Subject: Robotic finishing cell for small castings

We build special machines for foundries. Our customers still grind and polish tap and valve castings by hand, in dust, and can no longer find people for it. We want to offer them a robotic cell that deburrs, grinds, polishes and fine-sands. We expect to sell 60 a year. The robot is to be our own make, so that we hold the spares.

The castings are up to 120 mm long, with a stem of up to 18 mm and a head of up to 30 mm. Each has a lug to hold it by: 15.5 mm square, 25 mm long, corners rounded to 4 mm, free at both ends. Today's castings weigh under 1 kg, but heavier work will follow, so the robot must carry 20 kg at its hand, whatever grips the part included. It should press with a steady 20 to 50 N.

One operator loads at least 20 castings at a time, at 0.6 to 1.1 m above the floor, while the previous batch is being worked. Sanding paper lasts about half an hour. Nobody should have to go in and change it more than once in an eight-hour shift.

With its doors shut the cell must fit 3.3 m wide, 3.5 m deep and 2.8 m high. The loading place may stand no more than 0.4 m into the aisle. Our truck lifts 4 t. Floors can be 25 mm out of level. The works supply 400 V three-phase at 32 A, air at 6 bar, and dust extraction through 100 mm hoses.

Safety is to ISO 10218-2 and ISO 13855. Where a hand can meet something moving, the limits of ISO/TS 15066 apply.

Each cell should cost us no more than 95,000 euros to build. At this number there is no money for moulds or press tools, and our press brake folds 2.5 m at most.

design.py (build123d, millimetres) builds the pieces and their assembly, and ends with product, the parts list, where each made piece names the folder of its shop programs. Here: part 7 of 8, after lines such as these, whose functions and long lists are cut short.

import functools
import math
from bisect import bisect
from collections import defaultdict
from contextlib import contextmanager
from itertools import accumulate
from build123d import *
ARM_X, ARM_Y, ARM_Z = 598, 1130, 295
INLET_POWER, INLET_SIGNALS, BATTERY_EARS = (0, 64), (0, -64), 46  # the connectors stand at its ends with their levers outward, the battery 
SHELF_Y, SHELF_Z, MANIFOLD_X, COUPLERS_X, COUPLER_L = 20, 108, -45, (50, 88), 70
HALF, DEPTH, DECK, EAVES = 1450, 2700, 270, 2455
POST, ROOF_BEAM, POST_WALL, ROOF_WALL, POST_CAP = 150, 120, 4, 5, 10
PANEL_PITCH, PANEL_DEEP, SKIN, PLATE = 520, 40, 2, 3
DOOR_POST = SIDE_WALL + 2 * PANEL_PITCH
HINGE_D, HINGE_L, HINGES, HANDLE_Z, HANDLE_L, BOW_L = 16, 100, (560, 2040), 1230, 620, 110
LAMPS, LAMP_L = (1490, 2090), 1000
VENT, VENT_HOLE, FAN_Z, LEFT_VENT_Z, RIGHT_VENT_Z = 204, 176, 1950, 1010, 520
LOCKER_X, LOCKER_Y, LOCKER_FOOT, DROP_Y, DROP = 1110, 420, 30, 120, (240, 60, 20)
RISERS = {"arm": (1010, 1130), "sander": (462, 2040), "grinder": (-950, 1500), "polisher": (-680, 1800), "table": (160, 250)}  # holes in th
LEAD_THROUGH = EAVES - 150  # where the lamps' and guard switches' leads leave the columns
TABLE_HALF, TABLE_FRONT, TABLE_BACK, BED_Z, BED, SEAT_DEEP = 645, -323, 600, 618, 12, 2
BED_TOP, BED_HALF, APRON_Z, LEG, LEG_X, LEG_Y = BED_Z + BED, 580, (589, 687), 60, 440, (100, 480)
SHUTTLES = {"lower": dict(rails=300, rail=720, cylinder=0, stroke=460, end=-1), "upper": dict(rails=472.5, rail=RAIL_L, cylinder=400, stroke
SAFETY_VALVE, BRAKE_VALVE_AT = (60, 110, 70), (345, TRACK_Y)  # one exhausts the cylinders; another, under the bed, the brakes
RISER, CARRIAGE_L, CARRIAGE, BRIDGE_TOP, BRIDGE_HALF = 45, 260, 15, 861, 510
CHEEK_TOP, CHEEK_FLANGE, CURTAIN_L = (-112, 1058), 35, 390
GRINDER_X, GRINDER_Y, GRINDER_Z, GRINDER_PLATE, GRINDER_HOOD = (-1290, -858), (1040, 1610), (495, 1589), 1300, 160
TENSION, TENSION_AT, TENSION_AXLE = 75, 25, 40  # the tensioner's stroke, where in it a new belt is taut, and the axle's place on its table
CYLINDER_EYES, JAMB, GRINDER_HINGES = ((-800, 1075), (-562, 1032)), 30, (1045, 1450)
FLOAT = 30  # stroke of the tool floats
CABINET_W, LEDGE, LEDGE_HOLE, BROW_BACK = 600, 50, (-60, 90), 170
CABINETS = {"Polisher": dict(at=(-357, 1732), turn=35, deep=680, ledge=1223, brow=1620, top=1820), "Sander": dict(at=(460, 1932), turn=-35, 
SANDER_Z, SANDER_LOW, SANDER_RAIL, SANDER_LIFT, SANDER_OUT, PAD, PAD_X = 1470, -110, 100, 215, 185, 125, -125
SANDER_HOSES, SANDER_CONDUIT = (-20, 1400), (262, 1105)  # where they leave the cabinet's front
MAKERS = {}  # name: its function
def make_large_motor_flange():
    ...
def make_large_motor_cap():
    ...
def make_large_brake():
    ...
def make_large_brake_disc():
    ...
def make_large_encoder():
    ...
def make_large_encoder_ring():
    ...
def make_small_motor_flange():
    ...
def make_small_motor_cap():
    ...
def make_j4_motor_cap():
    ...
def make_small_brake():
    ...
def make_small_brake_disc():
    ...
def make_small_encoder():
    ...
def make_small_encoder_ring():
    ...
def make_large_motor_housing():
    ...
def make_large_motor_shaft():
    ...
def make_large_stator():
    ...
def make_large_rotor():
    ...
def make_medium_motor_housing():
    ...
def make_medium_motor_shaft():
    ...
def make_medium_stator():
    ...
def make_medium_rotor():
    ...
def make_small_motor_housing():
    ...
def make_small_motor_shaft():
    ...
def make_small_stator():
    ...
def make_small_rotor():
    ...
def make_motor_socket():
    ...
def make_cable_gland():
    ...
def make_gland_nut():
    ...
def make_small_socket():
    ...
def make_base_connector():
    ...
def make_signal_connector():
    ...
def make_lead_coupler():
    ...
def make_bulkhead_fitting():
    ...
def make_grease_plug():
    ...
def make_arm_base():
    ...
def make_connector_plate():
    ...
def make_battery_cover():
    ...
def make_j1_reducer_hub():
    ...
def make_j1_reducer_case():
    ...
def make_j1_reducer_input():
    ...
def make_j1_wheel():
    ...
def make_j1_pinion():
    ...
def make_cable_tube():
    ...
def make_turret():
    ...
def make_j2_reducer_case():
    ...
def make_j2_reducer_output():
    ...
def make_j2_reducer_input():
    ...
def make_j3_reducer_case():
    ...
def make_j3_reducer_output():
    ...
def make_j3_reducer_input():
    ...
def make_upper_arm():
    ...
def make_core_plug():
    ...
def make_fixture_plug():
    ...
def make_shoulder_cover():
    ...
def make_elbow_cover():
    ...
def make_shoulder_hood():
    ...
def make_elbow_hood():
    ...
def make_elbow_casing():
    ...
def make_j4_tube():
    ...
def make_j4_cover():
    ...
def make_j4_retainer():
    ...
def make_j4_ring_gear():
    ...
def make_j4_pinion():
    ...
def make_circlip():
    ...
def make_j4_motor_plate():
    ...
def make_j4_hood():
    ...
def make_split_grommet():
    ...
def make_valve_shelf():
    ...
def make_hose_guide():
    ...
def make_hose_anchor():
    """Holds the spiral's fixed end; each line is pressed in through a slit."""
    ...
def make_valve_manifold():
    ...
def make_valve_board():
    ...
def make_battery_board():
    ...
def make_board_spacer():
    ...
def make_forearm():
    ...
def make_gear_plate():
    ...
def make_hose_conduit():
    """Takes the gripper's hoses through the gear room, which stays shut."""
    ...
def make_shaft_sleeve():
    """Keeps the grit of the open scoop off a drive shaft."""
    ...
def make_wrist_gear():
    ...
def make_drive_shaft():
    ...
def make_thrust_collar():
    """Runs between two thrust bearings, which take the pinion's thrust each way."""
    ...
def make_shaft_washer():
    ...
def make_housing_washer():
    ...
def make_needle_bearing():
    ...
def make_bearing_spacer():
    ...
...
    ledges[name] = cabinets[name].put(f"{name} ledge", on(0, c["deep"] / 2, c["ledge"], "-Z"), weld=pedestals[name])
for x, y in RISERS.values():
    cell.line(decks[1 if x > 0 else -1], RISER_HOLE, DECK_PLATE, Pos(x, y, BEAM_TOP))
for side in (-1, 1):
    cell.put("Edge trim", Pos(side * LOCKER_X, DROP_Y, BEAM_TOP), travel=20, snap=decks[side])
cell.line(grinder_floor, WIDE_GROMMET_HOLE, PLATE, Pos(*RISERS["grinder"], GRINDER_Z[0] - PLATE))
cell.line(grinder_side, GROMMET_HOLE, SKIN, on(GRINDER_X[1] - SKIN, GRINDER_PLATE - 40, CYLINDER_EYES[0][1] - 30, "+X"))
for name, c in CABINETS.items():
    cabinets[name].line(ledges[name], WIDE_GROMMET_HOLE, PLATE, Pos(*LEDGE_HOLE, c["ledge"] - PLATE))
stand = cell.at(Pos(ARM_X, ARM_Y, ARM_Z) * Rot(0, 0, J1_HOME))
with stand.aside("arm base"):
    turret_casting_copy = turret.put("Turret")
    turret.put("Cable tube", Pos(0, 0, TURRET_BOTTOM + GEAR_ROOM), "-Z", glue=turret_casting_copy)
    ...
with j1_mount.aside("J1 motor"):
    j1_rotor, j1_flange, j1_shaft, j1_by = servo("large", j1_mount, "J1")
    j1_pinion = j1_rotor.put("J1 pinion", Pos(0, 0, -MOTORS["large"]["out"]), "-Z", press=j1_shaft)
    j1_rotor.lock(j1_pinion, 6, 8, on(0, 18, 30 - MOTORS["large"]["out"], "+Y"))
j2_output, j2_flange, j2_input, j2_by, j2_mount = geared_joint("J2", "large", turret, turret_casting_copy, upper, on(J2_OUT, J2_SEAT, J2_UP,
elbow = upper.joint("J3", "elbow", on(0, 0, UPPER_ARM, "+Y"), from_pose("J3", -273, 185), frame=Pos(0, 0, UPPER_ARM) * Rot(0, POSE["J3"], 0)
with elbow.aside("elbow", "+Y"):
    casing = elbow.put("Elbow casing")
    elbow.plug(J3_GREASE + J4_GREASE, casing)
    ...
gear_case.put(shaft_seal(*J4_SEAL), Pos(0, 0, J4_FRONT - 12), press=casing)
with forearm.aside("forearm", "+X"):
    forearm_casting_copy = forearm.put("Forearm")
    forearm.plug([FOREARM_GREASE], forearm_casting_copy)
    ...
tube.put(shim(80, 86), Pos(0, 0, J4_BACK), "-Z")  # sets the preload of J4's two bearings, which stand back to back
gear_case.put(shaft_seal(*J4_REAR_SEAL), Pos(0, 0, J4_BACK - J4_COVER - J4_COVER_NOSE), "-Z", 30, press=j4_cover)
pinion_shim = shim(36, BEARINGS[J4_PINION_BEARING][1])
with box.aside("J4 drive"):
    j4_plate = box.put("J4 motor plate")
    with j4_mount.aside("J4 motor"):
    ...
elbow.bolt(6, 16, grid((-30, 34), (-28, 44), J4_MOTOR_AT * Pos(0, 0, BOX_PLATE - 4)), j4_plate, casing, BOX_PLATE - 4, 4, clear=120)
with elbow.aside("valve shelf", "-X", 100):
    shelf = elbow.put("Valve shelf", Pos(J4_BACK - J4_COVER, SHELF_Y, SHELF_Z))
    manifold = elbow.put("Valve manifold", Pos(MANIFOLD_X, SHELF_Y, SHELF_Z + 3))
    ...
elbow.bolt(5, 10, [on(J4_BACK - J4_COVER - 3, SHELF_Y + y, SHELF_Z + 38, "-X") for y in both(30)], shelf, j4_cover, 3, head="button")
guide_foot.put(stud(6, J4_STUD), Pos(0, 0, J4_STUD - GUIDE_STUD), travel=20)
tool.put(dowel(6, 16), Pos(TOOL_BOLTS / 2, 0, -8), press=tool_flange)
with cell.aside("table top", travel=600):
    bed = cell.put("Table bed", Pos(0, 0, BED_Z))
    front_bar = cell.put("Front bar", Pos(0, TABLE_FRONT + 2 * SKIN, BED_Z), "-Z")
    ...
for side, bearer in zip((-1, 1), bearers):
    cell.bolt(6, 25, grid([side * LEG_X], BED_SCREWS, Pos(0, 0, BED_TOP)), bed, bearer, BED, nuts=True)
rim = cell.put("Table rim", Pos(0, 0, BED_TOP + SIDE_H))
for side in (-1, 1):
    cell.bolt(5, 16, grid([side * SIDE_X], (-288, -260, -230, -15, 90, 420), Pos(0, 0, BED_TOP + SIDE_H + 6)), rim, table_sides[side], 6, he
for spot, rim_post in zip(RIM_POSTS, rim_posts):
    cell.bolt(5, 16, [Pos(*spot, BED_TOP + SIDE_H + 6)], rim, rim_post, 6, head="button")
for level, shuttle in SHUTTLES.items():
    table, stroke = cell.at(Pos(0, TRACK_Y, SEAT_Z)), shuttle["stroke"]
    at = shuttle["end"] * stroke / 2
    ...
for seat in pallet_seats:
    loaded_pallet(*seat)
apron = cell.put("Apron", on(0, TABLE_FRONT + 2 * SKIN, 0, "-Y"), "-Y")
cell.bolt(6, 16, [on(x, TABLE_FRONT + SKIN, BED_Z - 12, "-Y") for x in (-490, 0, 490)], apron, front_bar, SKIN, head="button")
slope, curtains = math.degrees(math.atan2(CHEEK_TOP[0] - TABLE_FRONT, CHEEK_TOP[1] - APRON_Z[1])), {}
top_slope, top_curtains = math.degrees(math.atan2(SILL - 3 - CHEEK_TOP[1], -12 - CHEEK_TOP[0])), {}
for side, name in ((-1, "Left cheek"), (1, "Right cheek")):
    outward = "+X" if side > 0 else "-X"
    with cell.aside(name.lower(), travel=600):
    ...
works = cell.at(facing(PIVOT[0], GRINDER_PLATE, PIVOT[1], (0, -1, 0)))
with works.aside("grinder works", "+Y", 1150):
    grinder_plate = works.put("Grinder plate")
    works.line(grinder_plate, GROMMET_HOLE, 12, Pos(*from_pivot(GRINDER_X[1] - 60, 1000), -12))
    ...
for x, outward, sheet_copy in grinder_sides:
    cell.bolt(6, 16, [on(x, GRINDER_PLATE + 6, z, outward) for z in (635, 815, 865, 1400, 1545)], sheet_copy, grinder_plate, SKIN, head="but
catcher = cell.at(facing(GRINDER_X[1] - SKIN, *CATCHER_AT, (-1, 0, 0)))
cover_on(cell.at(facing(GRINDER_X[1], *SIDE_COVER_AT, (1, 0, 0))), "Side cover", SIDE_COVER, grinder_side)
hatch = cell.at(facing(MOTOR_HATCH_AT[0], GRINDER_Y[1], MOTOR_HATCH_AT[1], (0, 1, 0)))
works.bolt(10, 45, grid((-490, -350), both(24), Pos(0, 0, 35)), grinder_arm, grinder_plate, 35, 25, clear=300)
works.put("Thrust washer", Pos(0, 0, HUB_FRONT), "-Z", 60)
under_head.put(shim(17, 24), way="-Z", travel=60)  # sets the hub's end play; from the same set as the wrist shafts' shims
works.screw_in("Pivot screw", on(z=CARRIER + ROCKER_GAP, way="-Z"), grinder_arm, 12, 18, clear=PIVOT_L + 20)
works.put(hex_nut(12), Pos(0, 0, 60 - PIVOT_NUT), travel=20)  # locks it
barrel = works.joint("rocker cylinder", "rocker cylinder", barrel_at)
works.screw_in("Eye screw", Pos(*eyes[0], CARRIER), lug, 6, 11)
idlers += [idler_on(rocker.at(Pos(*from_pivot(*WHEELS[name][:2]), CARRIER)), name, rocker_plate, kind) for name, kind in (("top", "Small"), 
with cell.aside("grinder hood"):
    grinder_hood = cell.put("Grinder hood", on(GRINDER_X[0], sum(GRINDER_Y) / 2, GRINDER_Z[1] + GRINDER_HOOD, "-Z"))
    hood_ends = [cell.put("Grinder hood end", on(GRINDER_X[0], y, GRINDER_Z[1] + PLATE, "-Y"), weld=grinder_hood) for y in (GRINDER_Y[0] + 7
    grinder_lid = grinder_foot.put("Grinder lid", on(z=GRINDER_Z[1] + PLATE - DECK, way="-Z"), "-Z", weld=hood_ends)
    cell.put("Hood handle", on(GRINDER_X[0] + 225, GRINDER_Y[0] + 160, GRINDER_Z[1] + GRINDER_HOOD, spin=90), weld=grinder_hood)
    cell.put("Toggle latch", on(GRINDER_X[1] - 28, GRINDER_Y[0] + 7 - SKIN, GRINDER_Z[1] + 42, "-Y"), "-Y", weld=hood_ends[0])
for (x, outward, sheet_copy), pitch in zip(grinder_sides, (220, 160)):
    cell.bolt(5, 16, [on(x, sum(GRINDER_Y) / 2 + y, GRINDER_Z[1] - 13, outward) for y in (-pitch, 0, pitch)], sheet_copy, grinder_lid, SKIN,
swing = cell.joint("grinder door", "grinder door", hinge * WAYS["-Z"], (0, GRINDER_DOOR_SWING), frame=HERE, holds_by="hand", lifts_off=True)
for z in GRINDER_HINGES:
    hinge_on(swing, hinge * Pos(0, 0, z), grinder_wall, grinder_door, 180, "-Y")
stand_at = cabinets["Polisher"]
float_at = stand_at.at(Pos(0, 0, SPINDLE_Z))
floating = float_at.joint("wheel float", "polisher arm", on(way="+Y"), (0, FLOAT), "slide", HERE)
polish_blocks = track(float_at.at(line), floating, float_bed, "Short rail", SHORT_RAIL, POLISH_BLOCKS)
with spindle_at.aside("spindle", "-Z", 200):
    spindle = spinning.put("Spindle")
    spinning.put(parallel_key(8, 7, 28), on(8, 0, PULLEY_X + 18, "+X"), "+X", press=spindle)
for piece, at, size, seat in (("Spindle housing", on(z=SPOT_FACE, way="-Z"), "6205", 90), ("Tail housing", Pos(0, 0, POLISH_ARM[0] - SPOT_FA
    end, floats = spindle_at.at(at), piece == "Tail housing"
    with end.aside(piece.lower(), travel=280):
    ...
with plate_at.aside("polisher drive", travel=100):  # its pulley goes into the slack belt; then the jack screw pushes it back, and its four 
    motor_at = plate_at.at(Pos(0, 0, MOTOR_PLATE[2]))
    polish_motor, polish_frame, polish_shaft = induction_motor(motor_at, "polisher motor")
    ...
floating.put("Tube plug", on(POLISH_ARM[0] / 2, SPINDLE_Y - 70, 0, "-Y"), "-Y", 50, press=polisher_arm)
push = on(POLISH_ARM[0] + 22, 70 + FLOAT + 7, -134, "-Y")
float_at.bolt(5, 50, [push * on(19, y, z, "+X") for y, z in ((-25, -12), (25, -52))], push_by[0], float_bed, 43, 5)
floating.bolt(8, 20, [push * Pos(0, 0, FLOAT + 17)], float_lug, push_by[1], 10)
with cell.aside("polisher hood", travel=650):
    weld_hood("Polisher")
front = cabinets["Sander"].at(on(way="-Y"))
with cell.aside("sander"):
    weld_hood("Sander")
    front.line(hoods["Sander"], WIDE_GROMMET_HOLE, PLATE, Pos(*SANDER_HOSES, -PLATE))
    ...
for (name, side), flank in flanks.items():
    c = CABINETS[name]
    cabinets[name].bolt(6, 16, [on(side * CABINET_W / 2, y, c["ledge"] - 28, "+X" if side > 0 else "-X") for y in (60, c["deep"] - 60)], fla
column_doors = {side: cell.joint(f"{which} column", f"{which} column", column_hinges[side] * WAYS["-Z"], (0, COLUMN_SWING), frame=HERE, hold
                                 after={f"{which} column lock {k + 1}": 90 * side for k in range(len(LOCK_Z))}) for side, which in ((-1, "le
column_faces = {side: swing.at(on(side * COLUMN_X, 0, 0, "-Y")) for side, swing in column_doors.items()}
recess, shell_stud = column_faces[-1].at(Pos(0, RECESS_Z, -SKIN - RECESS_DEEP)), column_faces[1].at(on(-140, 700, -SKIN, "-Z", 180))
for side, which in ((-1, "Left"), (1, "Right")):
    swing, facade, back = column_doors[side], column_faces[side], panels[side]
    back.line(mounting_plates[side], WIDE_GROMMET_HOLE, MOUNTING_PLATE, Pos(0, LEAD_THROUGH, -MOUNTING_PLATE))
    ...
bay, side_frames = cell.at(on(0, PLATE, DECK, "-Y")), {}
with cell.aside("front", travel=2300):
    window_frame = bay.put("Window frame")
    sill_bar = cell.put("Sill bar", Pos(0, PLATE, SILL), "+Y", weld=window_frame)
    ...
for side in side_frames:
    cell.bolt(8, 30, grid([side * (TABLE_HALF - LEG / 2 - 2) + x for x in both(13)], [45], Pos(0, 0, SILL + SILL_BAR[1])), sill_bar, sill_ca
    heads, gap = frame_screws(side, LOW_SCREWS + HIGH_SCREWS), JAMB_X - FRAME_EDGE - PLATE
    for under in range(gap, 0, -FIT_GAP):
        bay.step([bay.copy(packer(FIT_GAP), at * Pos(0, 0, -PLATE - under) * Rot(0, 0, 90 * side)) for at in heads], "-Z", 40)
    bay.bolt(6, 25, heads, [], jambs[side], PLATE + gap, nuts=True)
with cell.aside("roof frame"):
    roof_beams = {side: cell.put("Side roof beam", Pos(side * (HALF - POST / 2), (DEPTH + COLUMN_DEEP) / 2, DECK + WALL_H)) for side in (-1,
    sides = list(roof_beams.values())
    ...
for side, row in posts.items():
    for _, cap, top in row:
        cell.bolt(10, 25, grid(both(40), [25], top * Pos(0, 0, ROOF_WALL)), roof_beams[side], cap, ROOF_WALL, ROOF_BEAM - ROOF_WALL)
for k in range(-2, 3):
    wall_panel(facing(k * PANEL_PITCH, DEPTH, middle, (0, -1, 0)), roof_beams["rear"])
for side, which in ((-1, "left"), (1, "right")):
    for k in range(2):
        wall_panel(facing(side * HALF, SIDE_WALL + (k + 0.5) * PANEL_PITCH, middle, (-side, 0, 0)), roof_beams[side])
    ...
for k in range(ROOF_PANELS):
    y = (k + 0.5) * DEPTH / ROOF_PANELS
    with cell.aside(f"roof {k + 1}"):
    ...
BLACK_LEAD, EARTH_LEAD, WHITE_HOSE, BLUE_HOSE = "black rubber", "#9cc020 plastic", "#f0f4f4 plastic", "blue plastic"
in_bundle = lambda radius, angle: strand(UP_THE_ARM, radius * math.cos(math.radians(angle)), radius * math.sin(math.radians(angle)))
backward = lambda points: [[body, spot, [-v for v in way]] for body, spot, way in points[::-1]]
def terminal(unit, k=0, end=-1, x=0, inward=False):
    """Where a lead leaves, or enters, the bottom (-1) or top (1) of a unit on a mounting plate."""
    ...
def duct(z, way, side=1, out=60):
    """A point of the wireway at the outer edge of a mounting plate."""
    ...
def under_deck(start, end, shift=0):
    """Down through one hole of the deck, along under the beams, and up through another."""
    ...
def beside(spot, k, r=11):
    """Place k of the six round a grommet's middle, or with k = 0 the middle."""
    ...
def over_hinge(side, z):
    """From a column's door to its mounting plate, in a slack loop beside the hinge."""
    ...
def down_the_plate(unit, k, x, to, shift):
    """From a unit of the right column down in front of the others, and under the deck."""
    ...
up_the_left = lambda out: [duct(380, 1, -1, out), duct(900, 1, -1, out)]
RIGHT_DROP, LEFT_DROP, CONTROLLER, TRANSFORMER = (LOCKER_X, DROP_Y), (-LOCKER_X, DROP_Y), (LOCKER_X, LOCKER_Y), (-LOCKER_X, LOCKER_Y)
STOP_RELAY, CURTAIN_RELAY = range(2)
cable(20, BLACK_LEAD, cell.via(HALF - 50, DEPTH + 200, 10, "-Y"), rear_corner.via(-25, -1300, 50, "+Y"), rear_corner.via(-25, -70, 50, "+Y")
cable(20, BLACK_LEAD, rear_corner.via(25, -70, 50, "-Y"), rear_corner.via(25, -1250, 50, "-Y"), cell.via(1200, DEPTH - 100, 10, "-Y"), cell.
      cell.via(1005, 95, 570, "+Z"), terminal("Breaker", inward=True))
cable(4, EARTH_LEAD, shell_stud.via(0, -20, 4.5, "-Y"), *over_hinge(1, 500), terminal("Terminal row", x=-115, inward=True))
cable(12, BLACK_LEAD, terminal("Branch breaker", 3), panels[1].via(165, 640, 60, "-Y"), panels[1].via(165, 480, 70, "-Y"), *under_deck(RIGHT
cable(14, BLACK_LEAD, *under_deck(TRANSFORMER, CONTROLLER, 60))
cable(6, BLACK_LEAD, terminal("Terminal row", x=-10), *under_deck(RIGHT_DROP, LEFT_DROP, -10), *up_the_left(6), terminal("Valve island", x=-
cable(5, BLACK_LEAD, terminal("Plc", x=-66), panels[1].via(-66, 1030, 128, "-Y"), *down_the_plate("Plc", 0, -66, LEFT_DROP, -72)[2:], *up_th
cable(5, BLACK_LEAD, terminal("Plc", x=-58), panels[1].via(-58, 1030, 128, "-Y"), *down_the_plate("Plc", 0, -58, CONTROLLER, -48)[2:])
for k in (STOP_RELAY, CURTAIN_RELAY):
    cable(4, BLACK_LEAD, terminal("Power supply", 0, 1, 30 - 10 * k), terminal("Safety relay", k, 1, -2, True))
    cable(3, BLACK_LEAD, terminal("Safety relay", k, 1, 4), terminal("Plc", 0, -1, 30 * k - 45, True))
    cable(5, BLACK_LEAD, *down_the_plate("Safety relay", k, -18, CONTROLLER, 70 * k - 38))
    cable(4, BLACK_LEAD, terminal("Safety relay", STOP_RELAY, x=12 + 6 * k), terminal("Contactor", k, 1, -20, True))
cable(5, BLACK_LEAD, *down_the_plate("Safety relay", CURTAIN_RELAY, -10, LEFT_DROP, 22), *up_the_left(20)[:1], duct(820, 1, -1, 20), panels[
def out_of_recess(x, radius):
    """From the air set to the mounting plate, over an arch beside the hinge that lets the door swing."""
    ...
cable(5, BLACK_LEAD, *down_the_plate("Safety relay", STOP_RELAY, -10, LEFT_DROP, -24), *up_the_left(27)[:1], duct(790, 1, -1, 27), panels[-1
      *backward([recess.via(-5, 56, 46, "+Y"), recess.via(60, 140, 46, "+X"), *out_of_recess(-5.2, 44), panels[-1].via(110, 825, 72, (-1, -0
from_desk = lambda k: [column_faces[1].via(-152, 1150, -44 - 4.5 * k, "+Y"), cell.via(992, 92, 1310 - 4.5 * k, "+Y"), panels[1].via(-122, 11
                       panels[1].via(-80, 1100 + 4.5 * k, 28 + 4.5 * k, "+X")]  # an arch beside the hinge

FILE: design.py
for side, source in ((1, "Plc"), (-1, "Valve island")):
    cable(4, BLACK_LEAD, column_faces[side].via(side * 40, FAN_Z, -70, "-Z"), column_faces[side].via(0, 2050, -100, (-side * 0.3, 1, 0)), column_faces[side].via(-side * 85, 2115, -55, (-side, 0, 0.5)),
          *over_hinge(side, 2060), panels[side].via(side * 40, 2090, 18, (side, 0, 0)), duct(1800, -1, side, 18), duct(1500, -1, side, 18), terminal(source, 0, 1, side * 80, True))
for d, plug, x in ((20, INLET_POWER, 10), (14, INLET_SIGNALS, -10)):  # power and signals to the arm
    cable(d, BLACK_LEAD, *under_deck((LOCKER_X + x, LOCKER_Y), (RISERS["arm"][0], ARM_Y - x)), inlet.via(*plug, 106, "-Z"))

# The tools' motors
to_tool = lambda k, name: [terminal("Inverter", k, -1, -20), duct(1400, -1, 1, 60 + 11 * k), duct(600, -1, 1, 60 + 11 * k), *under_deck((LOCKER_X + 70 + 12 * k, DROP_Y), RISERS[name])]
through_ledge = lambda name, k=0: cabinets[name].via(*beside(LEDGE_HOLE, k), CABINETS[name]["ledge"], "+Z")
out_of_sander = lambda k: [through_ledge("Sander", k), front.via(*beside(SANDER_HOSES, k), 0, "+Z")]
sander_loop = lambda k: [front.via(x, y, z + 7 * k - 35, way) for x, y, z, way in ((-130, 1385, 62, "-X"), (-205, 1300, 70, "-Y"), (-70, 1206, 100, "+X"))]  # slack for the lift
into_grinder = lambda k: cell.via(*beside(RISERS["grinder"], k), GRINDER_Z[0] + 20, "+Z")
cable(9, BLACK_LEAD, *to_tool(0, "grinder"), into_grinder(0), belt_motor_at.via(45, 96, 105, "-X"))
cable(9, BLACK_LEAD, *to_tool(1, "polisher"), through_ledge("Polisher"), floating.via(-105, 180, 40, (0, 0.6, 1)), motor_at.via(45, 96, 105, "-X"))
cable(14, BLACK_LEAD, *to_tool(2, "sander"), through_ledge("Sander"), front.via(200, 1110, -130, (1, 0, 0.6)), front.via(*SANDER_CONDUIT, 0, "+Z"), front.via(292, 1190, 64, "+Y"), front.via(292, 1660, 64, "+Y"),
      front.via(233, 1750, 125, (-1, 0, 1)), front.via(175, 1660, SANDER_OUT, "-Y"), sander_axis.via(0, 33, -175, "-Y"))  # in a conduit, whose loop rises with the lift

# Lamps, guard switches and light curtain
overhead = lambda side, k: [panels[side].via(side * 60, 2150, 40, "+Y"), panels[side].via(0, LEAD_THROUGH + 9 * k, 0, "-Z"), cell.via(side * 1200, 420, 2315 + 9 * k, (side * 0.4, 1, 0)),
                            cell.via(side * 1285, 900, 2380 + 10 * k, "+Y")]
for k, y in enumerate(LAMPS):
    cable(10, BLACK_LEAD, terminal("Power supply", 0, 1, -35), duct(1150, 1, 1, 100 + 12 * k), duct(1750, 1, 1, 100 + 12 * k), *overhead(1, 2 * k - 1), cell.via(1280, y - 400, 2395, "+Y"),
          cell.via(1200, y - 200, 2400, (-1, 0.5, 0)), cell.via(950, y - 120, 2400, (-1, 0.5, 0)), cell.via(740, y + 10, 2400, "-X"), cell.via(LAMP_L / 2, y, EAVES - 48, "-X"))
for side, start in ((1, [terminal("Safety relay", STOP_RELAY, 1, 11), duct(1170, 1, 1, 9)]), (-1, [*down_the_plate("Safety relay", STOP_RELAY, -3, LEFT_DROP, 10), *up_the_left(33)])):
    cable(5, BLACK_LEAD, *start, duct(1800, 1, side, 9), *overhead(side, 0), cell.via(side * 1290, 1480, 2300, (0, 1, -0.6)), cell.via(side * (HALF - PANEL_DEEP - 20), DOOR_POST + POST + 12, 2050, "-Z"),
          cell.via(side * (HALF - PANEL_DEEP - 20), DOOR_POST + POST + 35, HANDLE_Z + 60, "-Z"))
    cable(4, BLACK_LEAD, curtains[side].via(0, 15 * side, CURTAIN_L / 2 - 25, (0, side, 0)), top_curtains[side].via(9 * side, 0, -20, (-side, 0, 0)))
    cable(4, BLACK_LEAD, curtains[side].via(0, 15 * side, 30 - CURTAIN_L / 2, (0, side, 0)), cell.via(side * 598, -90, 590, (0, 0.3, -1)), cell.via(side * 540, -50, 200, "-Z"),
          cell.via(side * 540, 40, 70, (0.3, 1, 0)), cell.via(LOCKER_X + 46 + 4 * side, DROP_Y, DECK, "+Z"), *backward(down_the_plate("Safety relay", CURTAIN_RELAY, 6 + 4 * side, LEFT_DROP, 46 + 4 * side)[:3]))
cable(8, BLACK_LEAD, button_box.via(0, 0, 6, "-Z"), cell.via(600, -60, 780, "-Z"), cell.via(612, -60, 590, "-Z"), cell.via(560, -50, 200, "-Z"), cell.via(560, 40, 70, (0.3, 1, 0)),
      cell.via(LOCKER_X + 58, DROP_Y, DECK, "+Z"), *backward(down_the_plate("Safety relay", CURTAIN_RELAY, 18, LEFT_DROP, 58)[:3]))

# Air, and the cylinders' switches
OUTLETS = iter(range(-76, 69, 9))  # along the valve island
behind_recess = lambda x: [panels[-1].via(x, z, 19, "-Y") for z in (880, 600, 375)]


def from_island(name, k, r=11):
    x = next(OUTLETS)
    return [terminal("Valve island", x=x), *behind_recess(x), *under_deck((x - LOCKER_X, DROP_Y), beside(RISERS[name], k, r))]


def from_regulator(number, name, k):
    return [terminal("Proportional regulator", number, 1), duct(1600, -1, -1, 90 + 8 * number), duct(1150, -1, -1, 90 + 8 * number), *behind_recess(-90 - 9 * number),
            *under_deck((-LOCKER_X - 90 - 9 * number, DROP_Y), beside(RISERS[name], k))]


cable(10, WHITE_HOSE, cell.via(-HALF - 150, -150, 5, (1, 0.2, 0.3)), cell.via(-1390, -60, 470, (0.7, 0.3, 1)), cell.via(-1278, 0, 590, (0.3, 1, 0.7)), recess.via(-95, 30, SKIN + 42, "+X"))  # from the works' air main
cable(10, BLUE_HOSE, recess.via(132, 56, 44, "+Y"), *out_of_recess(2.6, 36), panels[-1].via(130, 842, 76, "-Z"), terminal("Shuttle safety valve", x=10, inward=True))
cable(8, BLUE_HOSE, terminal("Shuttle safety valve", 0, 1, -24), terminal("Valve island", x=79, inward=True))  # through it to the island's first zone
cable(8, BLUE_HOSE, terminal("Shuttle safety valve", 0, 1, 20), terminal("Valve island", x=92, inward=True))  # and from it to the shuttles' zone
cable(6, WHITE_HOSE, *from_island("arm", 2, 22), air_inlet.via(-70, 0, 44, "+X"), air_inlet.via(0, 0, 9, "-Z"), air_inlet.via(0, 0, -22, "-Z"), *in_bundle(8.2, 60),
      elbow.via(-20, -70, 122, (0.4, 1, 0.1)), elbow.via(-15, SHELF_Y - 42, 124, "+Y"))


def into_cap(level, end, aside=0):
    """From under the bed to an end cap of a shuttle's cylinder."""
    x, y = SHUTTLES[level]["cylinder"], port(level, end) + aside
    if level == "lower":
        return [cell.via(150, y - end * 30, BED_Z - 10, (-0.5, 0.3 * end, 1)), cell.via(x + 28, y, BED_TOP + 18, "-X")]
    return [cell.via(UPPER_HOSES, y, BED_Z - 60, "+Z"), cell.via(UPPER_HOSES, y, BED_TOP, "+Z"), cell.via(x - 28, y, BED_TOP + 24, "+X")]


on_brake_valve = lambda x, y, inward=False: brake_valve.via(x * SAFETY_VALVE[0] / 2, y, SAFETY_VALVE[2] / 2, (-x if inward else x, 0, 0))
for k, (level, end, d, finish, aside) in enumerate(((level, *line) for level in SHUTTLES for line in ((-1, 6, BLUE_HOSE, -2), (1, 6, BLUE_HOSE, 3.5), (-1, 3, BLACK_LEAD, 4))), 1):
    cable(d, finish, *from_island("table", k), *into_cap(level, end, aside))
cable(6, BLUE_HOSE, *from_island("table", 0.5, 22), on_brake_valve(-1, 10, True))
cable(5, BLACK_LEAD, *down_the_plate("Safety relay", CURTAIN_RELAY, -4, beside(RISERS["table"], 5.5, 22), 0), on_brake_valve(-1, 30, True))
for level, y in zip(SHUTTLES, (-15, -35)):  # short hoses, so that the brakes close at once
    cable(6, BLUE_HOSE, on_brake_valve(-1, y), cell.via(250, port(level, 1) - 110, BED_Z - 80, "+Y"), *into_cap(level, 1, -3.5))
for k, d, finish, y in ((1, 6, WHITE_HOSE, -200), (2, 6, WHITE_HOSE, 280), (3, 3, BLACK_LEAD, -160)):  # the sander's lift
    cable(d, finish, *from_island("sander", k), *out_of_sander(k), front.via(-10, 1200, 16 + 7 * k, "-Y"), front.via(80, 1100 + 7 * k, 30, "+X"), lift_at.via(160 - 8 * k, -300, 30, "+Y"),
          lift_at.via(160 - 8 * k, y - 40, 30, "+Y"), lift_at.via(SANDER_LIFT - 28, y, 30, "+X"))
for k, d, finish, start in ((4, 6, WHITE_HOSE, from_regulator(0, "sander", 4)), (5, 6, WHITE_HOSE, from_island("sander", 5)), (6, 3, BLACK_LEAD, from_island("sander", 6))):  # and its float
    cable(d, finish, *start, *out_of_sander(k), *sander_loop(k), head.via(10 * k + 10, -30, CARRIAGE + 10, "+Y"))
cable(4, WHITE_HOSE, *from_island("sander", 3.45), *out_of_sander(3.45), *sander_loop(3), lift.via(SANDER_LIFT - 110, SANDER_LOW - CARRIAGE_L / 2 - 35, 64, "+X"),
      lift.via(SANDER_LIFT - 65, SANDER_LOW - 100, 64, "+Y"), lift.via(SANDER_LIFT - 28, SANDER_LOW - 50, 64, "+X"))  # lifts the lift's brake
for k, d, finish, start in ((1, 6, BLUE_HOSE, from_regulator(1, "polisher", 1)), (2, 3, BLACK_LEAD, from_island("polisher", 2))):
    cable(d, finish, *start, through_ledge("Polisher", k), stand_at.via(0, 310, 1340 - 10 * k, "+X"), float_at.at(push).via(0, 15 * (k - 1), -FLOAT - 36, "+Z"))
through_plate = lambda k: works.via(*beside(from_pivot(GRINDER_X[1] - 60, 1000), 2 * k, 4.2), -6, "+Z")
for k, d, finish, start in ((1, 6, WHITE_HOSE, from_regulator(2, "grinder", 1)), (2, 3, BLACK_LEAD, from_island("grinder", 2))):
    cable(d, finish, *start, into_grinder(k), through_plate(k), works.via(*from_pivot(GRINDER_X[1], CYLINDER_EYES[0][1] - 30), 46 - 5 * k, "+X"), barrel.via(31 + 10 * k, -15.5, 17, "+Y"))
cable(6, BLUE_HOSE, *from_island("grinder", 3), into_grinder(3), through_plate(3), works.via(*from_pivot(-1010, 1000), 30, "-X"), works.via(*from_pivot(-1100, 1120), 12, "+Y"),
      tension_at.via(-80 - TENSION / 2, 0, 12, "+X"))

if __name__ == "__main__":
    assembly = Compound(children=[
        PLACES["Long beam"][0] * make_long_beam(),  # Long beam-1
        PLACES["Rear beam"][0] * make_rear_beam(),  # Rear beam-1
        *[place * make_cross_beam() for place in PLACES["Cross beam"]],  # Cross beam
        *[place * make_foot_pad() for place in PLACES["Foot pad"]],  # Foot pad
        *[place * make_levelling_foot() for place in PLACES["Levelling foot"]],  # Levelling foot
        *[place * make_inner_bearer() for place in PLACES["Inner bearer"]],  # Inner bearer
        *[place * make_outer_bearer() for place in PLACES["Outer bearer"]],  # Outer bearer
        *[place * make_float_bearer() for place in PLACES["Float bearer"]],  # Float bearer
        *[place * make_belt_pipe() for place in PLACES["Belt pipe"]],  # Belt pipe
        *[place * make_dust_riser() for place in PLACES["Dust riser"]],  # Dust riser
        PLACES["Wheel pipe"][0] * make_wheel_pipe(),  # Wheel pipe-1
        PLACES["Pad pipe"][0] * make_pad_pipe(),  # Pad pipe-1
        PLACES["Left deck"][0] * make_left_deck(),  # Left deck-1
        PLACES["Right deck"][0] * make_right_deck(),  # Right deck-1
        PLACES["Arm plate"][0] * make_arm_plate(),  # Arm plate-1
        *[place * make_table_leg() for place in PLACES["Table leg"]],  # Table leg
        *[place * make_table_bearer() for place in PLACES["Table bearer"]],  # Table bearer
        *[place * make_table_post() for place in PLACES["Table post"]],  # Table post
        *[place * make_sill_cap() for place in PLACES["Sill cap"]],  # Sill cap
        PLACES["Pedestal"][0] * make_pedestal(),  # Pedestal-1
        *[place * make_post() for place in PLACES["Post"]],  # Post
        *[place * make_post_cap() for place in PLACES["Post cap"]],  # Post cap
        *[place * make_corner_post() for place in PLACES["Corner post"]],  # Corner post
        *[place * make_jamb() for place in PLACES["Jamb"]],  # Jamb
        *[place * make_mounting_plate() for place in PLACES["Mounting plate"]],  # Mounting plate
        *[place * make_column_lug() for place in PLACES["Column lug"]],  # Column lug
        *[place * make_post_doubler() for place in PLACES["Post doubler"]],  # Post doubler
        PLACES["Switch pad"][0] * make_switch_pad(),  # Switch pad-1
        *[place * make_earth_stud() for place in PLACES["Earth stud"]],  # Earth stud
        *[place * make_grinder_plinth() for place in PLACES["Grinder plinth"]],  # Grinder plinth
        PLACES["Grinder shelf"][0] * make_grinder_shelf(),  # Grinder shelf-1
        PLACES["Dust duct"][0] * make_dust_duct(),  # Dust duct-1
        PLACES["Grinder wall"][0] * make_grinder_wall(),  # Grinder wall-1
        PLACES["Grinder side"][0] * make_grinder_side(),  # Grinder side-1
        *[place * make_trough() for place in PLACES["Trough"]],  # Trough
        *[place * MAKERS["Button screw M6x16"]() for place in PLACES["Button screw M6x16"]],  # Button screw M6x16
        *[place * make_float_post() for place in PLACES["Float post"]],  # Float post
        *[place * make_polisher_pedestal() for place in PLACES["Polisher pedestal"]],  # Polisher pedestal
        PLACES["Polisher ledge"][0] * make_polisher_ledge(),  # Polisher ledge-1
        *[place * make_sander_pedestal() for place in PLACES["Sander pedestal"]],  # Sander pedestal
        PLACES["Sander ledge"][0] * make_sander_ledge(),  # Sander ledge-1
        PLACES["Float bed"][0] * make_float_bed(),  # Float bed-1
        *[place * MAKERS["Grommet 70x8"]() for place in PLACES["Grommet 70x8"]],  # Grommet 70x8
        *[place * make_edge_trim() for place in PLACES["Edge trim"]],  # Edge trim
        *[place * MAKERS["Grommet 40x3"]() for place in PLACES["Grommet 40x3"]],  # Grommet 40x3
        *[place * MAKERS["Grommet 20x2"]() for place in PLACES["Grommet 20x2"]],  # Grommet 20x2
        *[place * make_service_cover() for place in PLACES["Service cover"]],  # Service cover
        *[place * MAKERS["Rivet nut M5"]() for place in PLACES["Rivet nut M5"]],  # Rivet nut M5
        *[place * MAKERS["Button screw M5x16"]() for place in PLACES["Button screw M5x16"]],  # Button screw M5x16
        PLACES["Turret"][0] * make_turret(),  # Turret-1
        PLACES["Cable tube"][0] * make_cable_tube(),  # Cable tube-1
        *[place * make_grease_plug() for place in PLACES["Grease plug"]],  # Grease plug
        PLACES["J1 reducer hub"][0] * make_j1_reducer_hub(),  # J1 reducer hub-1
        PLACES["J1 reducer case"][0] * make_j1_reducer_case(),  # J1 reducer case-1
        PLACES["J1 reducer input"][0] * make_j1_reducer_input(),  # J1 reducer input-1
        PLACES["J1 wheel"][0] * make_j1_wheel(),  # J1 wheel-1
        *[place * MAKERS["Cap screw M5x20"]() for place in PLACES["Cap screw M5x20"]],  # Cap screw M5x20
        PLACES["Shaft seal 48x60"][0] * MAKERS["Shaft seal 48x60"](),  # Shaft seal 48x60-1
        *[place * MAKERS["Cap screw M10x45"]() for place in PLACES["Cap screw M10x45"]],  # Cap screw M10x45
        PLACES["Arm base"][0] * make_arm_base(),  # Arm base-1
        *[place * MAKERS["Cap screw M12x45"]() for place in PLACES["Cap screw M12x45"]],  # Cap screw M12x45
        PLACES["Bulkhead fitting"][0] * make_bulkhead_fitting(),  # Bulkhead fitting-1
        PLACES["Connector plate"][0] * make_connector_plate(),  # Connector plate-1
        PLACES["Base connector"][0] * make_base_connector(),  # Base connector-1
        *[place * MAKERS["Button screw M4x12"]() for place in PLACES["Button screw M4x12"]],  # Button screw M4x12
        PLACES["Signal connector"][0] * make_signal_connector(),  # Signal connector-1
        *[place * make_board_spacer() for place in PLACES["Board spacer"]],  # Board spacer
        PLACES["Battery board"][0] * make_battery_board(),  # Battery board-1
        *[place * MAKERS["Cap screw M3x12"]() for place in PLACES["Cap screw M3x12"]],  # Cap screw M3x12
        PLACES["Battery cover"][0] * make_battery_cover(),  # Battery cover-1
        *[place * MAKERS["Cap screw M5x16"]() for place in PLACES["Cap screw M5x16"]],  # Cap screw M5x16
        *[place * MAKERS["Cap screw M16x45"]() for place in PLACES["Cap screw M16x45"]],  # Cap screw M16x45
        *[place * make_large_motor_housing() for place in PLACES["Large motor housing"]],  # Large motor housing
        *[place * make_large_stator() for place in PLACES["Large stator"]],  # Large stator
        *[place * MAKERS["Bearing 6204 outer ring"]() for place in PLACES["Bearing 6204 outer ring"]],  # Bearing 6204 outer ring
        *[place * MAKERS["Bearing 6204 inner ring"]() for place in PLACES["Bearing 6204 inner ring"]],  # Bearing 6204 inner ring
        *[place * make_large_motor_shaft() for place in PLACES["Large motor shaft"]],  # Large motor shaft
        *[place * make_large_rotor() for place in PLACES["Large rotor"]],  # Large rotor
        *[place * make_large_motor_flange() for place in PLACES["Large motor flange"]],  # Large motor flange
        *[place * MAKERS["Bearing 6205 outer ring"]() for place in PLACES["Bearing 6205 outer ring"]],  # Bearing 6205 outer ring
        *[place * MAKERS["Bearing 6205 inner ring"]() for place in PLACES["Bearing 6205 inner ring"]],  # Bearing 6205 inner ring
        *[place * MAKERS["Shaft seal 25x40"]() for place in PLACES["Shaft seal 25x40"]],  # Shaft seal 25x40
        *[place * make_large_brake() for place in PLACES["Large brake"]],  # Large brake
        *[place * make_large_brake_disc() for place in PLACES["Large brake disc"]],  # Large brake disc
        *[place * make_large_encoder() for place in PLACES["Large encoder"]],  # Large encoder
        *[place * make_large_encoder_ring() for place in PLACES["Large encoder ring"]],  # Large encoder ring
        *[place * MAKERS["Cap screw M5x40"]() for place in PLACES["Cap screw M5x40"]],  # Cap screw M5x40
        *[place * make_large_motor_cap() for place in PLACES["Large motor cap"]],  # Large motor cap
        *[place * make_motor_socket() for place in PLACES["Motor socket"]],  # Motor socket
        *[place * MAKERS["Key 6x6x32"]() for place in PLACES["Key 6x6x32"]],  # Key 6x6x32
        PLACES["J1 pinion"][0] * make_j1_pinion(),  # J1 pinion-1
        *[place * MAKERS["Set screw M6x8"]() for place in PLACES["Set screw M6x8"]],  # Set screw M6x8
        *[place * MAKERS["Cap screw M8x30"]() for place in PLACES["Cap screw M8x30"]],  # Cap screw M8x30
        PLACES["J2 reducer case"][0] * make_j2_reducer_case(),  # J2 reducer case-1
        PLACES["J2 reducer output"][0] * make_j2_reducer_output(),  # J2 reducer output-1
        PLACES["J2 reducer input"][0] * make_j2_reducer_input(),  # J2 reducer input-1
        PLACES["Shoulder hood"][0] * make_shoulder_hood(),  # Shoulder hood-1
        *[place * MAKERS["Cap screw M5x50"]() for place in PLACES["Cap screw M5x50"]],  # Cap screw M5x50
        PLACES["Upper arm"][0] * make_upper_arm(),  # Upper arm-1
        *[place * make_core_plug() for place in PLACES["Core plug"]],  # Core plug
        *[place * make_fixture_plug() for place in PLACES["Fixture plug"]],  # Fixture plug
        PLACES["Shoulder cover"][0] * make_shoulder_cover(),  # Shoulder cover-1
        *[place * MAKERS["Button screw M5x10"]() for place in PLACES["Button screw M5x10"]],  # Button screw M5x10
        PLACES["Elbow casing"][0] * make_elbow_casing(),  # Elbow casing-1
        PLACES["J3 reducer case"][0] * make_j3_reducer_case(),  # J3 reducer case-1
        PLACES["J3 reducer output"][0] * make_j3_reducer_output(),  # J3 reducer output-1
        PLACES["J3 reducer input"][0] * make_j3_reducer_input(),  # J3 reducer input-1
        *[place * MAKERS["Cap screw M8x40"]() for place in PLACES["Cap screw M8x40"]],  # Cap screw M8x40
        PLACES["Medium motor housing"][0] * make_medium_motor_housing(),  # Medium motor housing-1
        PLACES["Medium stator"][0] * make_medium_stator(),  # Medium stator-1
        PLACES["Medium motor shaft"][0] * make_medium_motor_shaft(),  # Medium motor shaft-1
        PLACES["Medium rotor"][0] * make_medium_rotor(),  # Medium rotor-1
        PLACES["Elbow hood"][0] * make_elbow_hood(),  # Elbow hood-1
        PLACES["Elbow cover"][0] * make_elbow_cover(),  # Elbow cover-1
        PLACES["Bearing 71820 outer ring"][0] * MAKERS["Bearing 71820 outer ring"](),  # Bearing 71820 outer ring-1
        PLACES["Bearing 71820 inner ring"][0] * MAKERS["Bearing 71820 inner ring"](),  # Bearing 71820 inner ring-1
        PLACES["Shaft seal 105x130"][0] * MAKERS["Shaft seal 105x130"](),  # Shaft seal 105x130-1
        PLACES["Forearm"][0] * make_forearm(),  # Forearm-1
        PLACES["Grommet 30x10"][0] * MAKERS["Grommet 30x10"](),  # Grommet 30x10-1
        *[place * make_shaft_sleeve() for place in PLACES["Shaft sleeve"]],  # Shaft sleeve
        PLACES["Fork pilot"][0] * make_fork_pilot(),  # Fork pilot-1
        PLACES["Fork"][0] * make_fork(),  # Fork-1
        *[place * make_drive_shaft() for place in PLACES["Drive shaft"]],  # Drive shaft
        *[place * make_thrust_collar() for place in PLACES["Thrust collar"]],  # Thrust collar
        *[place * MAKERS["Spring pin 3x18"]() for place in PLACES["Spring pin 3x18"]],  # Spring pin 3x18
        *[place * make_shaft_washer() for place in PLACES["Shaft washer"]],  # Shaft washer
        *[place * make_housing_washer() for place in PLACES["Housing washer"]],  # Housing washer
        *[place * MAKERS["Shim 17x24"]() for place in PLACES["Shim 17x24"]],  # Shim 17x24
        *[place * make_bearing_spacer() for place in PLACES["Bearing spacer"]],  # Bearing spacer
        *[place * make_needle_bearing() for place in PLACES["Needle bearing"]],  # Needle bearing
        *[place * make_hypoid_pinion() for place in PLACES["Hypoid pinion"]],  # Hypoid pinion
        *[place * MAKERS["Spring pin 3x14"]() for place in PLACES["Spring pin 3x14"]],  # Spring pin 3x14
        PLACES["Wrist housing"][0] * make_wrist_housing(),  # Wrist housing-1
        PLACES["Tool flange"][0] * make_tool_flange(),  # Tool flange-1
        PLACES["Nose ring"][0] * make_nose_ring(),  # Nose ring-1
        PLACES["Shaft seal 42x58"][0] * MAKERS["Shaft seal 42x58"](),  # Shaft seal 42x58-1
        PLACES["Bearing RB4010 outer ring"][0] * MAKERS["Bearing RB4010 outer ring"](),  # Bearing RB4010 outer ring-1
        PLACES["Bearing RB4010 inner ring"][0] * MAKERS["Bearing RB4010 inner ring"](),  # Bearing RB4010 inner ring-1
        PLACES["Flange bevel"][0] * make_flange_bevel(),  # Flange bevel-1
        *[place * MAKERS["Spring pin 4x10"]() for place in PLACES["Spring pin 4x10"]],  # Spring pin 4x10
        PLACES["Idler bevel"][0] * make_idler_bevel(),  # Idler bevel-1
        PLACES["Bearing 6810 outer ring"][0] * MAKERS["Bearing 6810 outer ring"](),  # Bearing 6810 outer ring-1
        PLACES["Bearing 6810 inner ring"][0] * MAKERS["Bearing 6810 inner ring"](),  # Bearing 6810 inner ring-1
        PLACES["Shaft seal 22x35"][0] * MAKERS["Shaft seal 22x35"](),  # Shaft seal 22x35-1
        PLACES["Wrist cap"][0] * make_wrist_cap(),  # Wrist cap-1
        PLACES["Union body"][0] * make_union_body(),  # Union body-1
        PLACES["Union rotor"][0] * make_union_rotor(),  # Union rotor-1
        *[place * MAKERS["Shim 47x52"]() for place in PLACES["Shim 47x52"]],  # Shim 47x52
        *[place * MAKERS["Bearing 6808 outer ring"]() for place in PLACES["Bearing 6808 outer ring"]],  # Bearing 6808 outer ring
        *[place * MAKERS["Bearing 6808 inner ring"]() for place in PLACES["Bearing 6808 inner ring"]],  # Bearing 6808 inner ring
        *[place * make_trunnion() for place in PLACES["Trunnion"]],  # Trunnion
        *[place * make_hypoid_ring() for place in PLACES["Hypoid ring"]],  # Hypoid ring
        *[place * MAKERS["Dowel 4x35"]() for place in PLACES["Dowel 4x35"]],  # Dowel 4x35
        *[place * MAKERS["Cap screw M5x35"]() for place in PLACES["Cap screw M5x35"]],  # Cap screw M5x35
        *[place * make_fork_cover() for place in PLACES["Fork cover"]],  # Fork cover
        *[place * MAKERS["Shim 58x65"]() for place in PLACES["Shim 58x65"]],  # Shim 58x65
        *[place * MAKERS["Bearing 71810 outer ring"]() for place in PLACES["Bearing 71810 outer ring"]],  # Bearing 71810 outer ring
        *[place * MAKERS["Bearing 71810 inner ring"]() for place in PLACES["Bearing 71810 inner ring"]],  # Bearing 71810 inner ring
        *[place * make_wrist_gear() for place in PLACES["Wrist gear"]],  # Wrist gear
        PLACES["Gear plate"][0] * make_gear_plate(),  # Gear plate-1
        PLACES["Hose conduit"][0] * make_hose_conduit(),  # Hose conduit-1
        *[place * MAKERS["Bearing 6900 outer ring"]() for place in PLACES["Bearing 6900 outer ring"]],  # Bearing 6900 outer ring
        *[place * MAKERS["Bearing 6900 inner ring"]() for place in PLACES["Bearing 6900 inner ring"]],  # Bearing 6900 inner ring
        *[place * make_small_motor_housing() for place in PLACES["Small motor housing"]],  # Small motor housing
        *[place * make_small_stator() for place in PLACES["Small stator"]],  # Small stator
        *[place * MAKERS["Bearing 688 outer ring"]() for place in PLACES["Bearing 688 outer ring"]],  # Bearing 688 outer ring
        *[place * MAKERS["Bearing 688 inner ring"]() for place in PLACES["Bearing 688 inner ring"]],  # Bearing 688 inner ring
        *[place * make_small_motor_shaft() for place in PLACES["Small motor shaft"]],  # Small motor shaft
        *[place * make_small_rotor() for place in PLACES["Small rotor"]],  # Small rotor
        *[place * make_small_motor_flange() for place in PLACES["Small motor flange"]],  # Small motor flange
        *[place * MAKERS["Shaft seal 10x18"]() for place in PLACES["Shaft seal 10x18"]],  # Shaft seal 10x18
        *[place * make_small_brake() for place in PLACES["Small brake"]],  # Small brake
        *[place * make_small_brake_disc() for place in PLACES["Small brake disc"]],  # Small brake disc
        *[place * make_small_encoder() for place in PLACES["Small encoder"]],  # Small encoder
        *[place * make_small_encoder_ring() for place in PLACES["Small encoder ring"]],  # Small encoder ring
        *[place * MAKERS["Cap screw M3x30"]() for place in PLACES["Cap screw M3x30"]],  # Cap screw M3x30
        *[place * make_small_motor_cap() for place in PLACES["Small motor cap"]],  # Small motor cap
        *[place * make_cable_gland() for place in PLACES["Cable gland"]],  # Cable gland
        *[place * make_gland_nut() for place in PLACES["Gland nut"]],  # Gland nut
        *[place * MAKERS["Cap screw M4x16"]() for place in PLACES["Cap screw M4x16"]],  # Cap screw M4x16
        *[place * MAKERS["Set screw M4x5"]() for place in PLACES["Set screw M4x5"]],  # Set screw M4x5
        *[place * MAKERS["Stud M6x40"]() for place in PLACES["Stud M6x40"]],  # Stud M6x40
        PLACES["J4 tube"][0] * make_j4_tube(),  # J4 tube-1
        *[place * MAKERS["Nut M6"]() for place in PLACES["Nut M6"]],  # Nut M6
        *[place * MAKERS["Shim 80x86"]() for place in PLACES["Shim 80x86"]],  # Shim 80x86
        PLACES["Key 10x8x40"][0] * MAKERS["Key 10x8x40"](),  # Key 10x8x40-1
        PLACES["J4 ring gear"][0] * make_j4_ring_gear(),  # J4 ring gear-1
        PLACES["J4 cover"][0] * make_j4_cover(),  # J4 cover-1
        PLACES["Bearing 71816 outer ring"][0] * MAKERS["Bearing 71816 outer ring"](),  # Bearing 71816 outer ring-1
        PLACES["Bearing 71816 inner ring"][0] * MAKERS["Bearing 71816 inner ring"](),  # Bearing 71816 inner ring-1
        PLACES["J4 retainer"][0] * make_j4_retainer(),  # J4 retainer-1
        PLACES["Shaft seal 85x100"][0] * MAKERS["Shaft seal 85x100"](),  # Shaft seal 85x100-1
        *[place * MAKERS["Shim 36x42"]() for place in PLACES["Shim 36x42"]],  # Shim 36x42
        PLACES["J4 motor plate"][0] * make_j4_motor_plate(),  # J4 motor plate-1
        PLACES["J4 motor cap"][0] * make_j4_motor_cap(),  # J4 motor cap-1
        PLACES["Small socket"][0] * make_small_socket(),  # Small socket-1
        PLACES["J4 pinion"][0] * make_j4_pinion(),  # J4 pinion-1
        *[place * MAKERS["Bearing 6004 outer ring"]() for place in PLACES["Bearing 6004 outer ring"]],  # Bearing 6004 outer ring
        *[place * MAKERS["Bearing 6004 inner ring"]() for place in PLACES["Bearing 6004 inner ring"]],  # Bearing 6004 inner ring
        PLACES["Circlip"][0] * make_circlip(),  # Circlip-1
        PLACES["Valve board"][0] * make_valve_board(),  # Valve board-1
        *[place * MAKERS["Cap screw M6x16"]() for place in PLACES["Cap screw M6x16"]],  # Cap screw M6x16
        PLACES["J4 hood"][0] * make_j4_hood(),  # J4 hood-1
        PLACES["Split grommet"][0] * make_split_grommet(),  # Split grommet-1
        PLACES["Valve shelf"][0] * make_valve_shelf(),  # Valve shelf-1
        PLACES["Valve manifold"][0] * make_valve_manifold(),  # Valve manifold-1
        *[place * make_lead_coupler() for place in PLACES["Lead coupler"]],  # Lead coupler
        PLACES["Hose guide"][0] * make_hose_guide(),  # Hose guide-1
        PLACES["Hose anchor"][0] * make_hose_anchor(),  # Hose anchor-1
        PLACES["Dowel 6x16"][0] * MAKERS["Dowel 6x16"](),  # Dowel 6x16-1
        PLACES["Gripper adapter"][0] * make_gripper_adapter(),  # Gripper adapter-1
        PLACES["Gripper body"][0] * make_gripper_body(),  # Gripper body-1
        *[place * make_gripper_jaw() for place in PLACES["Gripper jaw"]],  # Gripper jaw
        *[place * make_finger() for place in PLACES["Finger"]],  # Finger
        PLACES["Table bed"][0] * make_table_bed(),  # Table bed-1
        PLACES["Front bar"][0] * make_front_bar(),  # Front bar-1
        *[place * MAKERS["Cap screw M6x25"]() for place in PLACES["Cap screw M6x25"]],  # Cap screw M6x25
        *[place * make_table_side() for place in PLACES["Table side"]],  # Table side
        PLACES["Rear bar"][0] * make_rear_bar(),  # Rear bar-1
        *[place * MAKERS["Grommet 20x12"]() for place in PLACES["Grommet 20x12"]],  # Grommet 20x12
        *[place * make_rim_post() for place in PLACES["Rim post"]],  # Rim post
        *[place * MAKERS["Shuttle safety valve"]() for place in PLACES["Shuttle safety valve"]],  # Shuttle safety valve
        *[place * MAKERS["Rivet nut M6"]() for place in PLACES["Rivet nut M6"]],  # Rivet nut M6
        PLACES["Table rim"][0] * make_table_rim(),  # Table rim-1
        *[place * make_long_rail() for place in PLACES["Long rail"]],  # Long rail
        *[place * make_rail_block() for place in PLACES["Rail block"]],  # Rail block
        *[place * make_stop_block() for place in PLACES["Stop block"]],  # Stop block
        *[place * make_buffer() for place in PLACES["Buffer"]],  # Buffer
        *[place * make_riser() for place in PLACES["Riser"]],  # Riser
        PLACES["Lower barrel"][0] * make_lower_barrel(),  # Lower barrel-1
        *[place * make_shuttle_slider() for place in PLACES["Shuttle slider"]],  # Shuttle slider
        *[place * make_drive_dog() for place in PLACES["Drive dog"]],  # Drive dog
        PLACES["Carriage plate"][0] * make_carriage_plate(),  # Carriage plate-1
        *[place * make_rail() for place in PLACES["Rail"]],  # Rail
        *[place * make_bridge_leg() for place in PLACES["Bridge leg"]],  # Bridge leg
        PLACES["Upper barrel"][0] * make_upper_barrel(),  # Upper barrel-1
        PLACES["Driver plate"][0] * make_driver_plate(),  # Driver plate-1
        PLACES["Bridge top"][0] * make_bridge_top(),  # Bridge top-1
        *[place * MAKERS["Dowel 12x30"]() for place in PLACES["Dowel 12x30"]],  # Dowel 12x30
        *[place * make_pallet() for place in PLACES["Pallet"]],  # Pallet
        *[place * make_stem_nest() for place in PLACES["Stem nest"]],  # Stem nest
        *[place * make_head_nest() for place in PLACES["Head nest"]],  # Head nest
        *[place * make_bow_handle() for place in PLACES["Bow handle"]],  # Bow handle
        PLACES["Apron"][0] * make_apron(),  # Apron-1
        PLACES["Left cheek"][0] * make_left_cheek(),  # Left cheek-1
        *[place * make_light_curtain() for place in PLACES["Light curtain"]],  # Light curtain
        *[place * make_top_curtain() for place in PLACES["Top curtain"]],  # Top curtain
        PLACES["Right cheek"][0] * make_right_cheek(),  # Right cheek-1
        PLACES["Button box"][0] * make_button_box(),  # Button box-1
        PLACES["Grinder plate"][0] * make_grinder_plate(),  # Grinder plate-1
        PLACES["Tension body"][0] * make_tension_body(),  # Tension body-1
        PLACES["Tension table"][0] * make_tension_table(),  # Tension table-1
        PLACES["Tracker lever"][0] * make_tracker_lever(),  # Tracker lever-1
        PLACES["Tracker screw"][0] * make_tracker_screw(),  # Tracker screw-1
        PLACES["Tracker lug"][0] * make_tracker_lug(),  # Tracker lug-1
        *[place * MAKERS["Set screw M8x16"]() for place in PLACES["Set screw M8x16"]],  # Set screw M8x16
        *[place * make_small_wheel() for place in PLACES["Small wheel"]],  # Small wheel
        *[place * make_small_tyre() for place in PLACES["Small tyre"]],  # Small tyre
        *[place * make_wheel_axle() for place in PLACES["Wheel axle"]],  # Wheel axle
        *[place * make_axle_cap() for place in PLACES["Axle cap"]],  # Axle cap
        *[place * MAKERS["Cap screw M10x60"]() for place in PLACES["Cap screw M10x60"]],  # Cap screw M10x60
        *[place * make_induction_motor() for place in PLACES["Induction motor"]],  # Induction motor
        *[place * make_induction_rotor() for place in PLACES["Induction rotor"]],  # Induction rotor
        PLACES["Drive wheel"][0] * make_drive_wheel(),  # Drive wheel-1
        PLACES["Belt catcher"][0] * make_belt_catcher(),  # Belt catcher-1
        PLACES["Side cover"][0] * make_side_cover(),  # Side cover-1
        PLACES["Motor hatch"][0] * make_motor_hatch(),  # Motor hatch-1
        PLACES["Grinder arm"][0] * make_grinder_arm(),  # Grinder arm-1
        PLACES["Cylinder lug"][0] * make_cylinder_lug(),  # Cylinder lug-1
        *[place * make_thrust_washer() for place in PLACES["Thrust washer"]],  # Thrust washer
        PLACES["Rocker"][0] * make_rocker(),  # Rocker-1
        PLACES["Rocker hub"][0] * make_rocker_hub(),  # Rocker hub-1
        *[place * make_rocker_bush() for place in PLACES["Rocker bush"]],  # Rocker bush
        PLACES["Pivot screw"][0] * make_pivot_screw(),  # Pivot screw-1
        PLACES["Nut M12"][0] * MAKERS["Nut M12"](),  # Nut M12-1
        PLACES["Round barrel"][0] * make_round_barrel(),  # Round barrel-1
        PLACES["Round rod"][0] * make_round_rod(),  # Round rod-1
        *[place * make_eye_screw() for place in PLACES["Eye screw"]],  # Eye screw
        PLACES["Contact wheel"][0] * make_contact_wheel(),  # Contact wheel-1
        PLACES["Contact tyre"][0] * make_contact_tyre(),  # Contact tyre-1
        PLACES["Abrasive belt"][0] * make_abrasive_belt(),  # Abrasive belt-1
        PLACES["Grinder hood"][0] * make_grinder_hood(),  # Grinder hood-1
        *[place * make_grinder_hood_end() for place in PLACES["Grinder hood end"]],  # Grinder hood end
        PLACES["Grinder lid"][0] * make_grinder_lid(),  # Grinder lid-1
        PLACES["Hood handle"][0] * make_hood_handle(),  # Hood handle-1
        PLACES["Toggle latch"][0] * make_toggle_latch(),  # Toggle latch-1
        PLACES["Grinder door"][0] * make_grinder_door(),  # Grinder door-1
        PLACES["Door knob"][0] * make_door_knob(),  # Door knob-1
        *[place * make_hinge_pin_half() for place in PLACES["Hinge pin half"]],  # Hinge pin half
        *[place * make_hinge_socket_half() for place in PLACES["Hinge socket half"]],  # Hinge socket half
        PLACES["Short rail"][0] * make_short_rail(),  # Short rail-1
        PLACES["Polisher arm"][0] * make_polisher_arm(),  # Polisher arm-1
        PLACES["Float lug"][0] * make_float_lug(),  # Float lug-1
        PLACES["Jack lug"][0] * make_jack_lug(),  # Jack lug-1
        PLACES["Spindle belt"][0] * make_spindle_belt(),  # Spindle belt-1
        *[place * make_pulley() for place in PLACES["Pulley"]],  # Pulley
        PLACES["Spindle"][0] * make_spindle(),  # Spindle-1
        PLACES["Key 8x7x28"][0] * MAKERS["Key 8x7x28"](),  # Key 8x7x28-1
        PLACES["Spindle housing"][0] * make_spindle_housing(),  # Spindle housing-1
        PLACES["Tail housing"][0] * make_tail_housing(),  # Tail housing-1
        PLACES["Preload spring"][0] * make_preload_spring(),  # Preload spring-1
        PLACES["Motor plate"][0] * make_motor_plate(),  # Motor plate-1
        *[place * MAKERS["Cap screw M8x20"]() for place in PLACES["Cap screw M8x20"]],  # Cap screw M8x20
        *[place * make_wheel_flange() for place in PLACES["Wheel flange"]],  # Wheel flange
        PLACES["Polishing wheel"][0] * make_polishing_wheel(),  # Polishing wheel-1
        *[place * MAKERS["Cap screw M10x25"]() for place in PLACES["Cap screw M10x25"]],  # Cap screw M10x25
        PLACES["Tube plug"][0] * make_tube_plug(),  # Tube plug-1
        PLACES["Compact barrel"][0] * make_compact_barrel(),  # Compact barrel-1
        PLACES["Compact rod"][0] * make_compact_rod(),  # Compact rod-1
        PLACES["Polisher hood"][0] * make_polisher_hood(),  # Polisher hood-1
        PLACES["Polisher hatch side"][0] * make_polisher_hatch_side(),  # Polisher hatch side-1
        PLACES["Polisher side"][0] * make_polisher_side(),  # Polisher side-1
        PLACES["Sander hood"][0] * make_sander_hood(),  # Sander hood-1
        *[place * make_sander_side() for place in PLACES["Sander side"]],  # Sander side
        PLACES["Sander plate"][0] * make_sander_plate(),  # Sander plate-1
        PLACES["Lift barrel"][0] * make_lift_barrel(),  # Lift barrel-1
        PLACES["Lift slider"][0] * make_lift_slider(),  # Lift slider-1
        PLACES["Sander carriage"][0] * make_sander_carriage(),  # Sander carriage-1
        PLACES["Slide body"][0] * make_slide_body(),  # Slide body-1
        PLACES["Slide table"][0] * make_slide_table(),  # Slide table-1
        PLACES["Sander motor"][0] * make_sander_motor(),  # Sander motor-1
        PLACES["Sander rotor"][0] * make_sander_rotor(),  # Sander rotor-1
        PLACES["Sanding pad"][0] * make_sanding_pad(),  # Sanding pad-1
        PLACES["Backing plate"][0] * make_backing_plate(),  # Backing plate-1
        PLACES["Magazine bracket"][0] * make_magazine_bracket(),  # Magazine bracket-1
        PLACES["Magazine cup"][0] * make_magazine_cup(),  # Magazine cup-1
        PLACES["Cup liner"][0] * make_cup_liner(),  # Cup liner-1
        PLACES["Disc stack"][0] * make_disc_stack(),  # Disc stack-1
        PLACES["Peeler arm"][0] * make_peeler_arm(),  # Peeler arm-1
        *[place * MAKERS["Shim 6x12"]() for place in PLACES["Shim 6x12"]],  # Shim 6x12
        PLACES["Peeler"][0] * make_peeler(),  # Peeler-1
        PLACES["Hood filler"][0] * make_hood_filler(),  # Hood filler-1
        PLACES["Polisher hatch"][0] * make_polisher_hatch(),  # Polisher hatch-1
        PLACES["Motor dome"][0] * make_motor_dome(),  # Motor dome-1
        *[place * make_star_knob() for place in PLACES["Star knob"]],  # Star knob
        *[place * make_sander_hatch() for place in PLACES["Sander hatch"]],  # Sander hatch
        PLACES["Main switch"][0] * make_main_switch(),  # Main switch-1
        PLACES["Valve island"][0] * MAKERS["Valve island"](),  # Valve island-1
        *[place * MAKERS["Proportional regulator"]() for place in PLACES["Proportional regulator"]],  # Proportional regulator
        PLACES["Left column"][0] * make_left_column(),  # Left column-1
        *[place * make_column_corner() for place in PLACES["Column corner"]],  # Column corner
        *[place * make_column_rib() for place in PLACES["Column rib"]],  # Column rib
        *[place * make_fixed_leaf() for place in PLACES["Fixed leaf"]],  # Fixed leaf
        *[place * make_moving_leaf() for place in PLACES["Moving leaf"]],  # Moving leaf
        *[place * make_lock_body() for place in PLACES["Lock body"]],  # Lock body
        *[place * make_lock_insert() for place in PLACES["Lock insert"]],  # Lock insert
        *[place * make_ring_nut() for place in PLACES["Ring nut"]],  # Ring nut
        *[place * make_lock_cam() for place in PLACES["Lock cam"]],  # Lock cam
        PLACES["Air recess"][0] * make_air_recess(),  # Air recess-1
        PLACES["Air set"][0] * make_air_set(),  # Air set-1
        *[place * make_filter_fan() for place in PLACES["Filter fan"]],  # Filter fan
        *[place * make_louvred_vent() for place in PLACES["Louvred vent"]],  # Louvred vent
        PLACES["Transformer"][0] * make_transformer(),  # Transformer-1
        PLACES["Left locker"][0] * make_left_locker(),  # Left locker-1
        *[place * make_locker_side() for place in PLACES["Locker side"]],  # Locker side
        PLACES["Breaker"][0] * MAKERS["Breaker"](),  # Breaker-1
        *[place * MAKERS["Branch breaker"]() for place in PLACES["Branch breaker"]],  # Branch breaker
        *[place * MAKERS["Contactor"]() for place in PLACES["Contactor"]],  # Contactor
        PLACES["Power supply"][0] * MAKERS["Power supply"](),  # Power supply-1
        *[place * MAKERS["Safety relay"]() for place in PLACES["Safety relay"]],  # Safety relay
        PLACES["Plc"][0] * MAKERS["Plc"](),  # Plc-1
        *[place * MAKERS["Inverter"]() for place in PLACES["Inverter"]],  # Inverter
        PLACES["Terminal row"][0] * MAKERS["Terminal row"](),  # Terminal row-1
        PLACES["Right column"][0] * make_right_column(),  # Right column-1
        PLACES["Warning plate"][0] * make_warning_plate(),  # Warning plate-1
        PLACES["Touch panel"][0] * make_touch_panel(),  # Touch panel-1
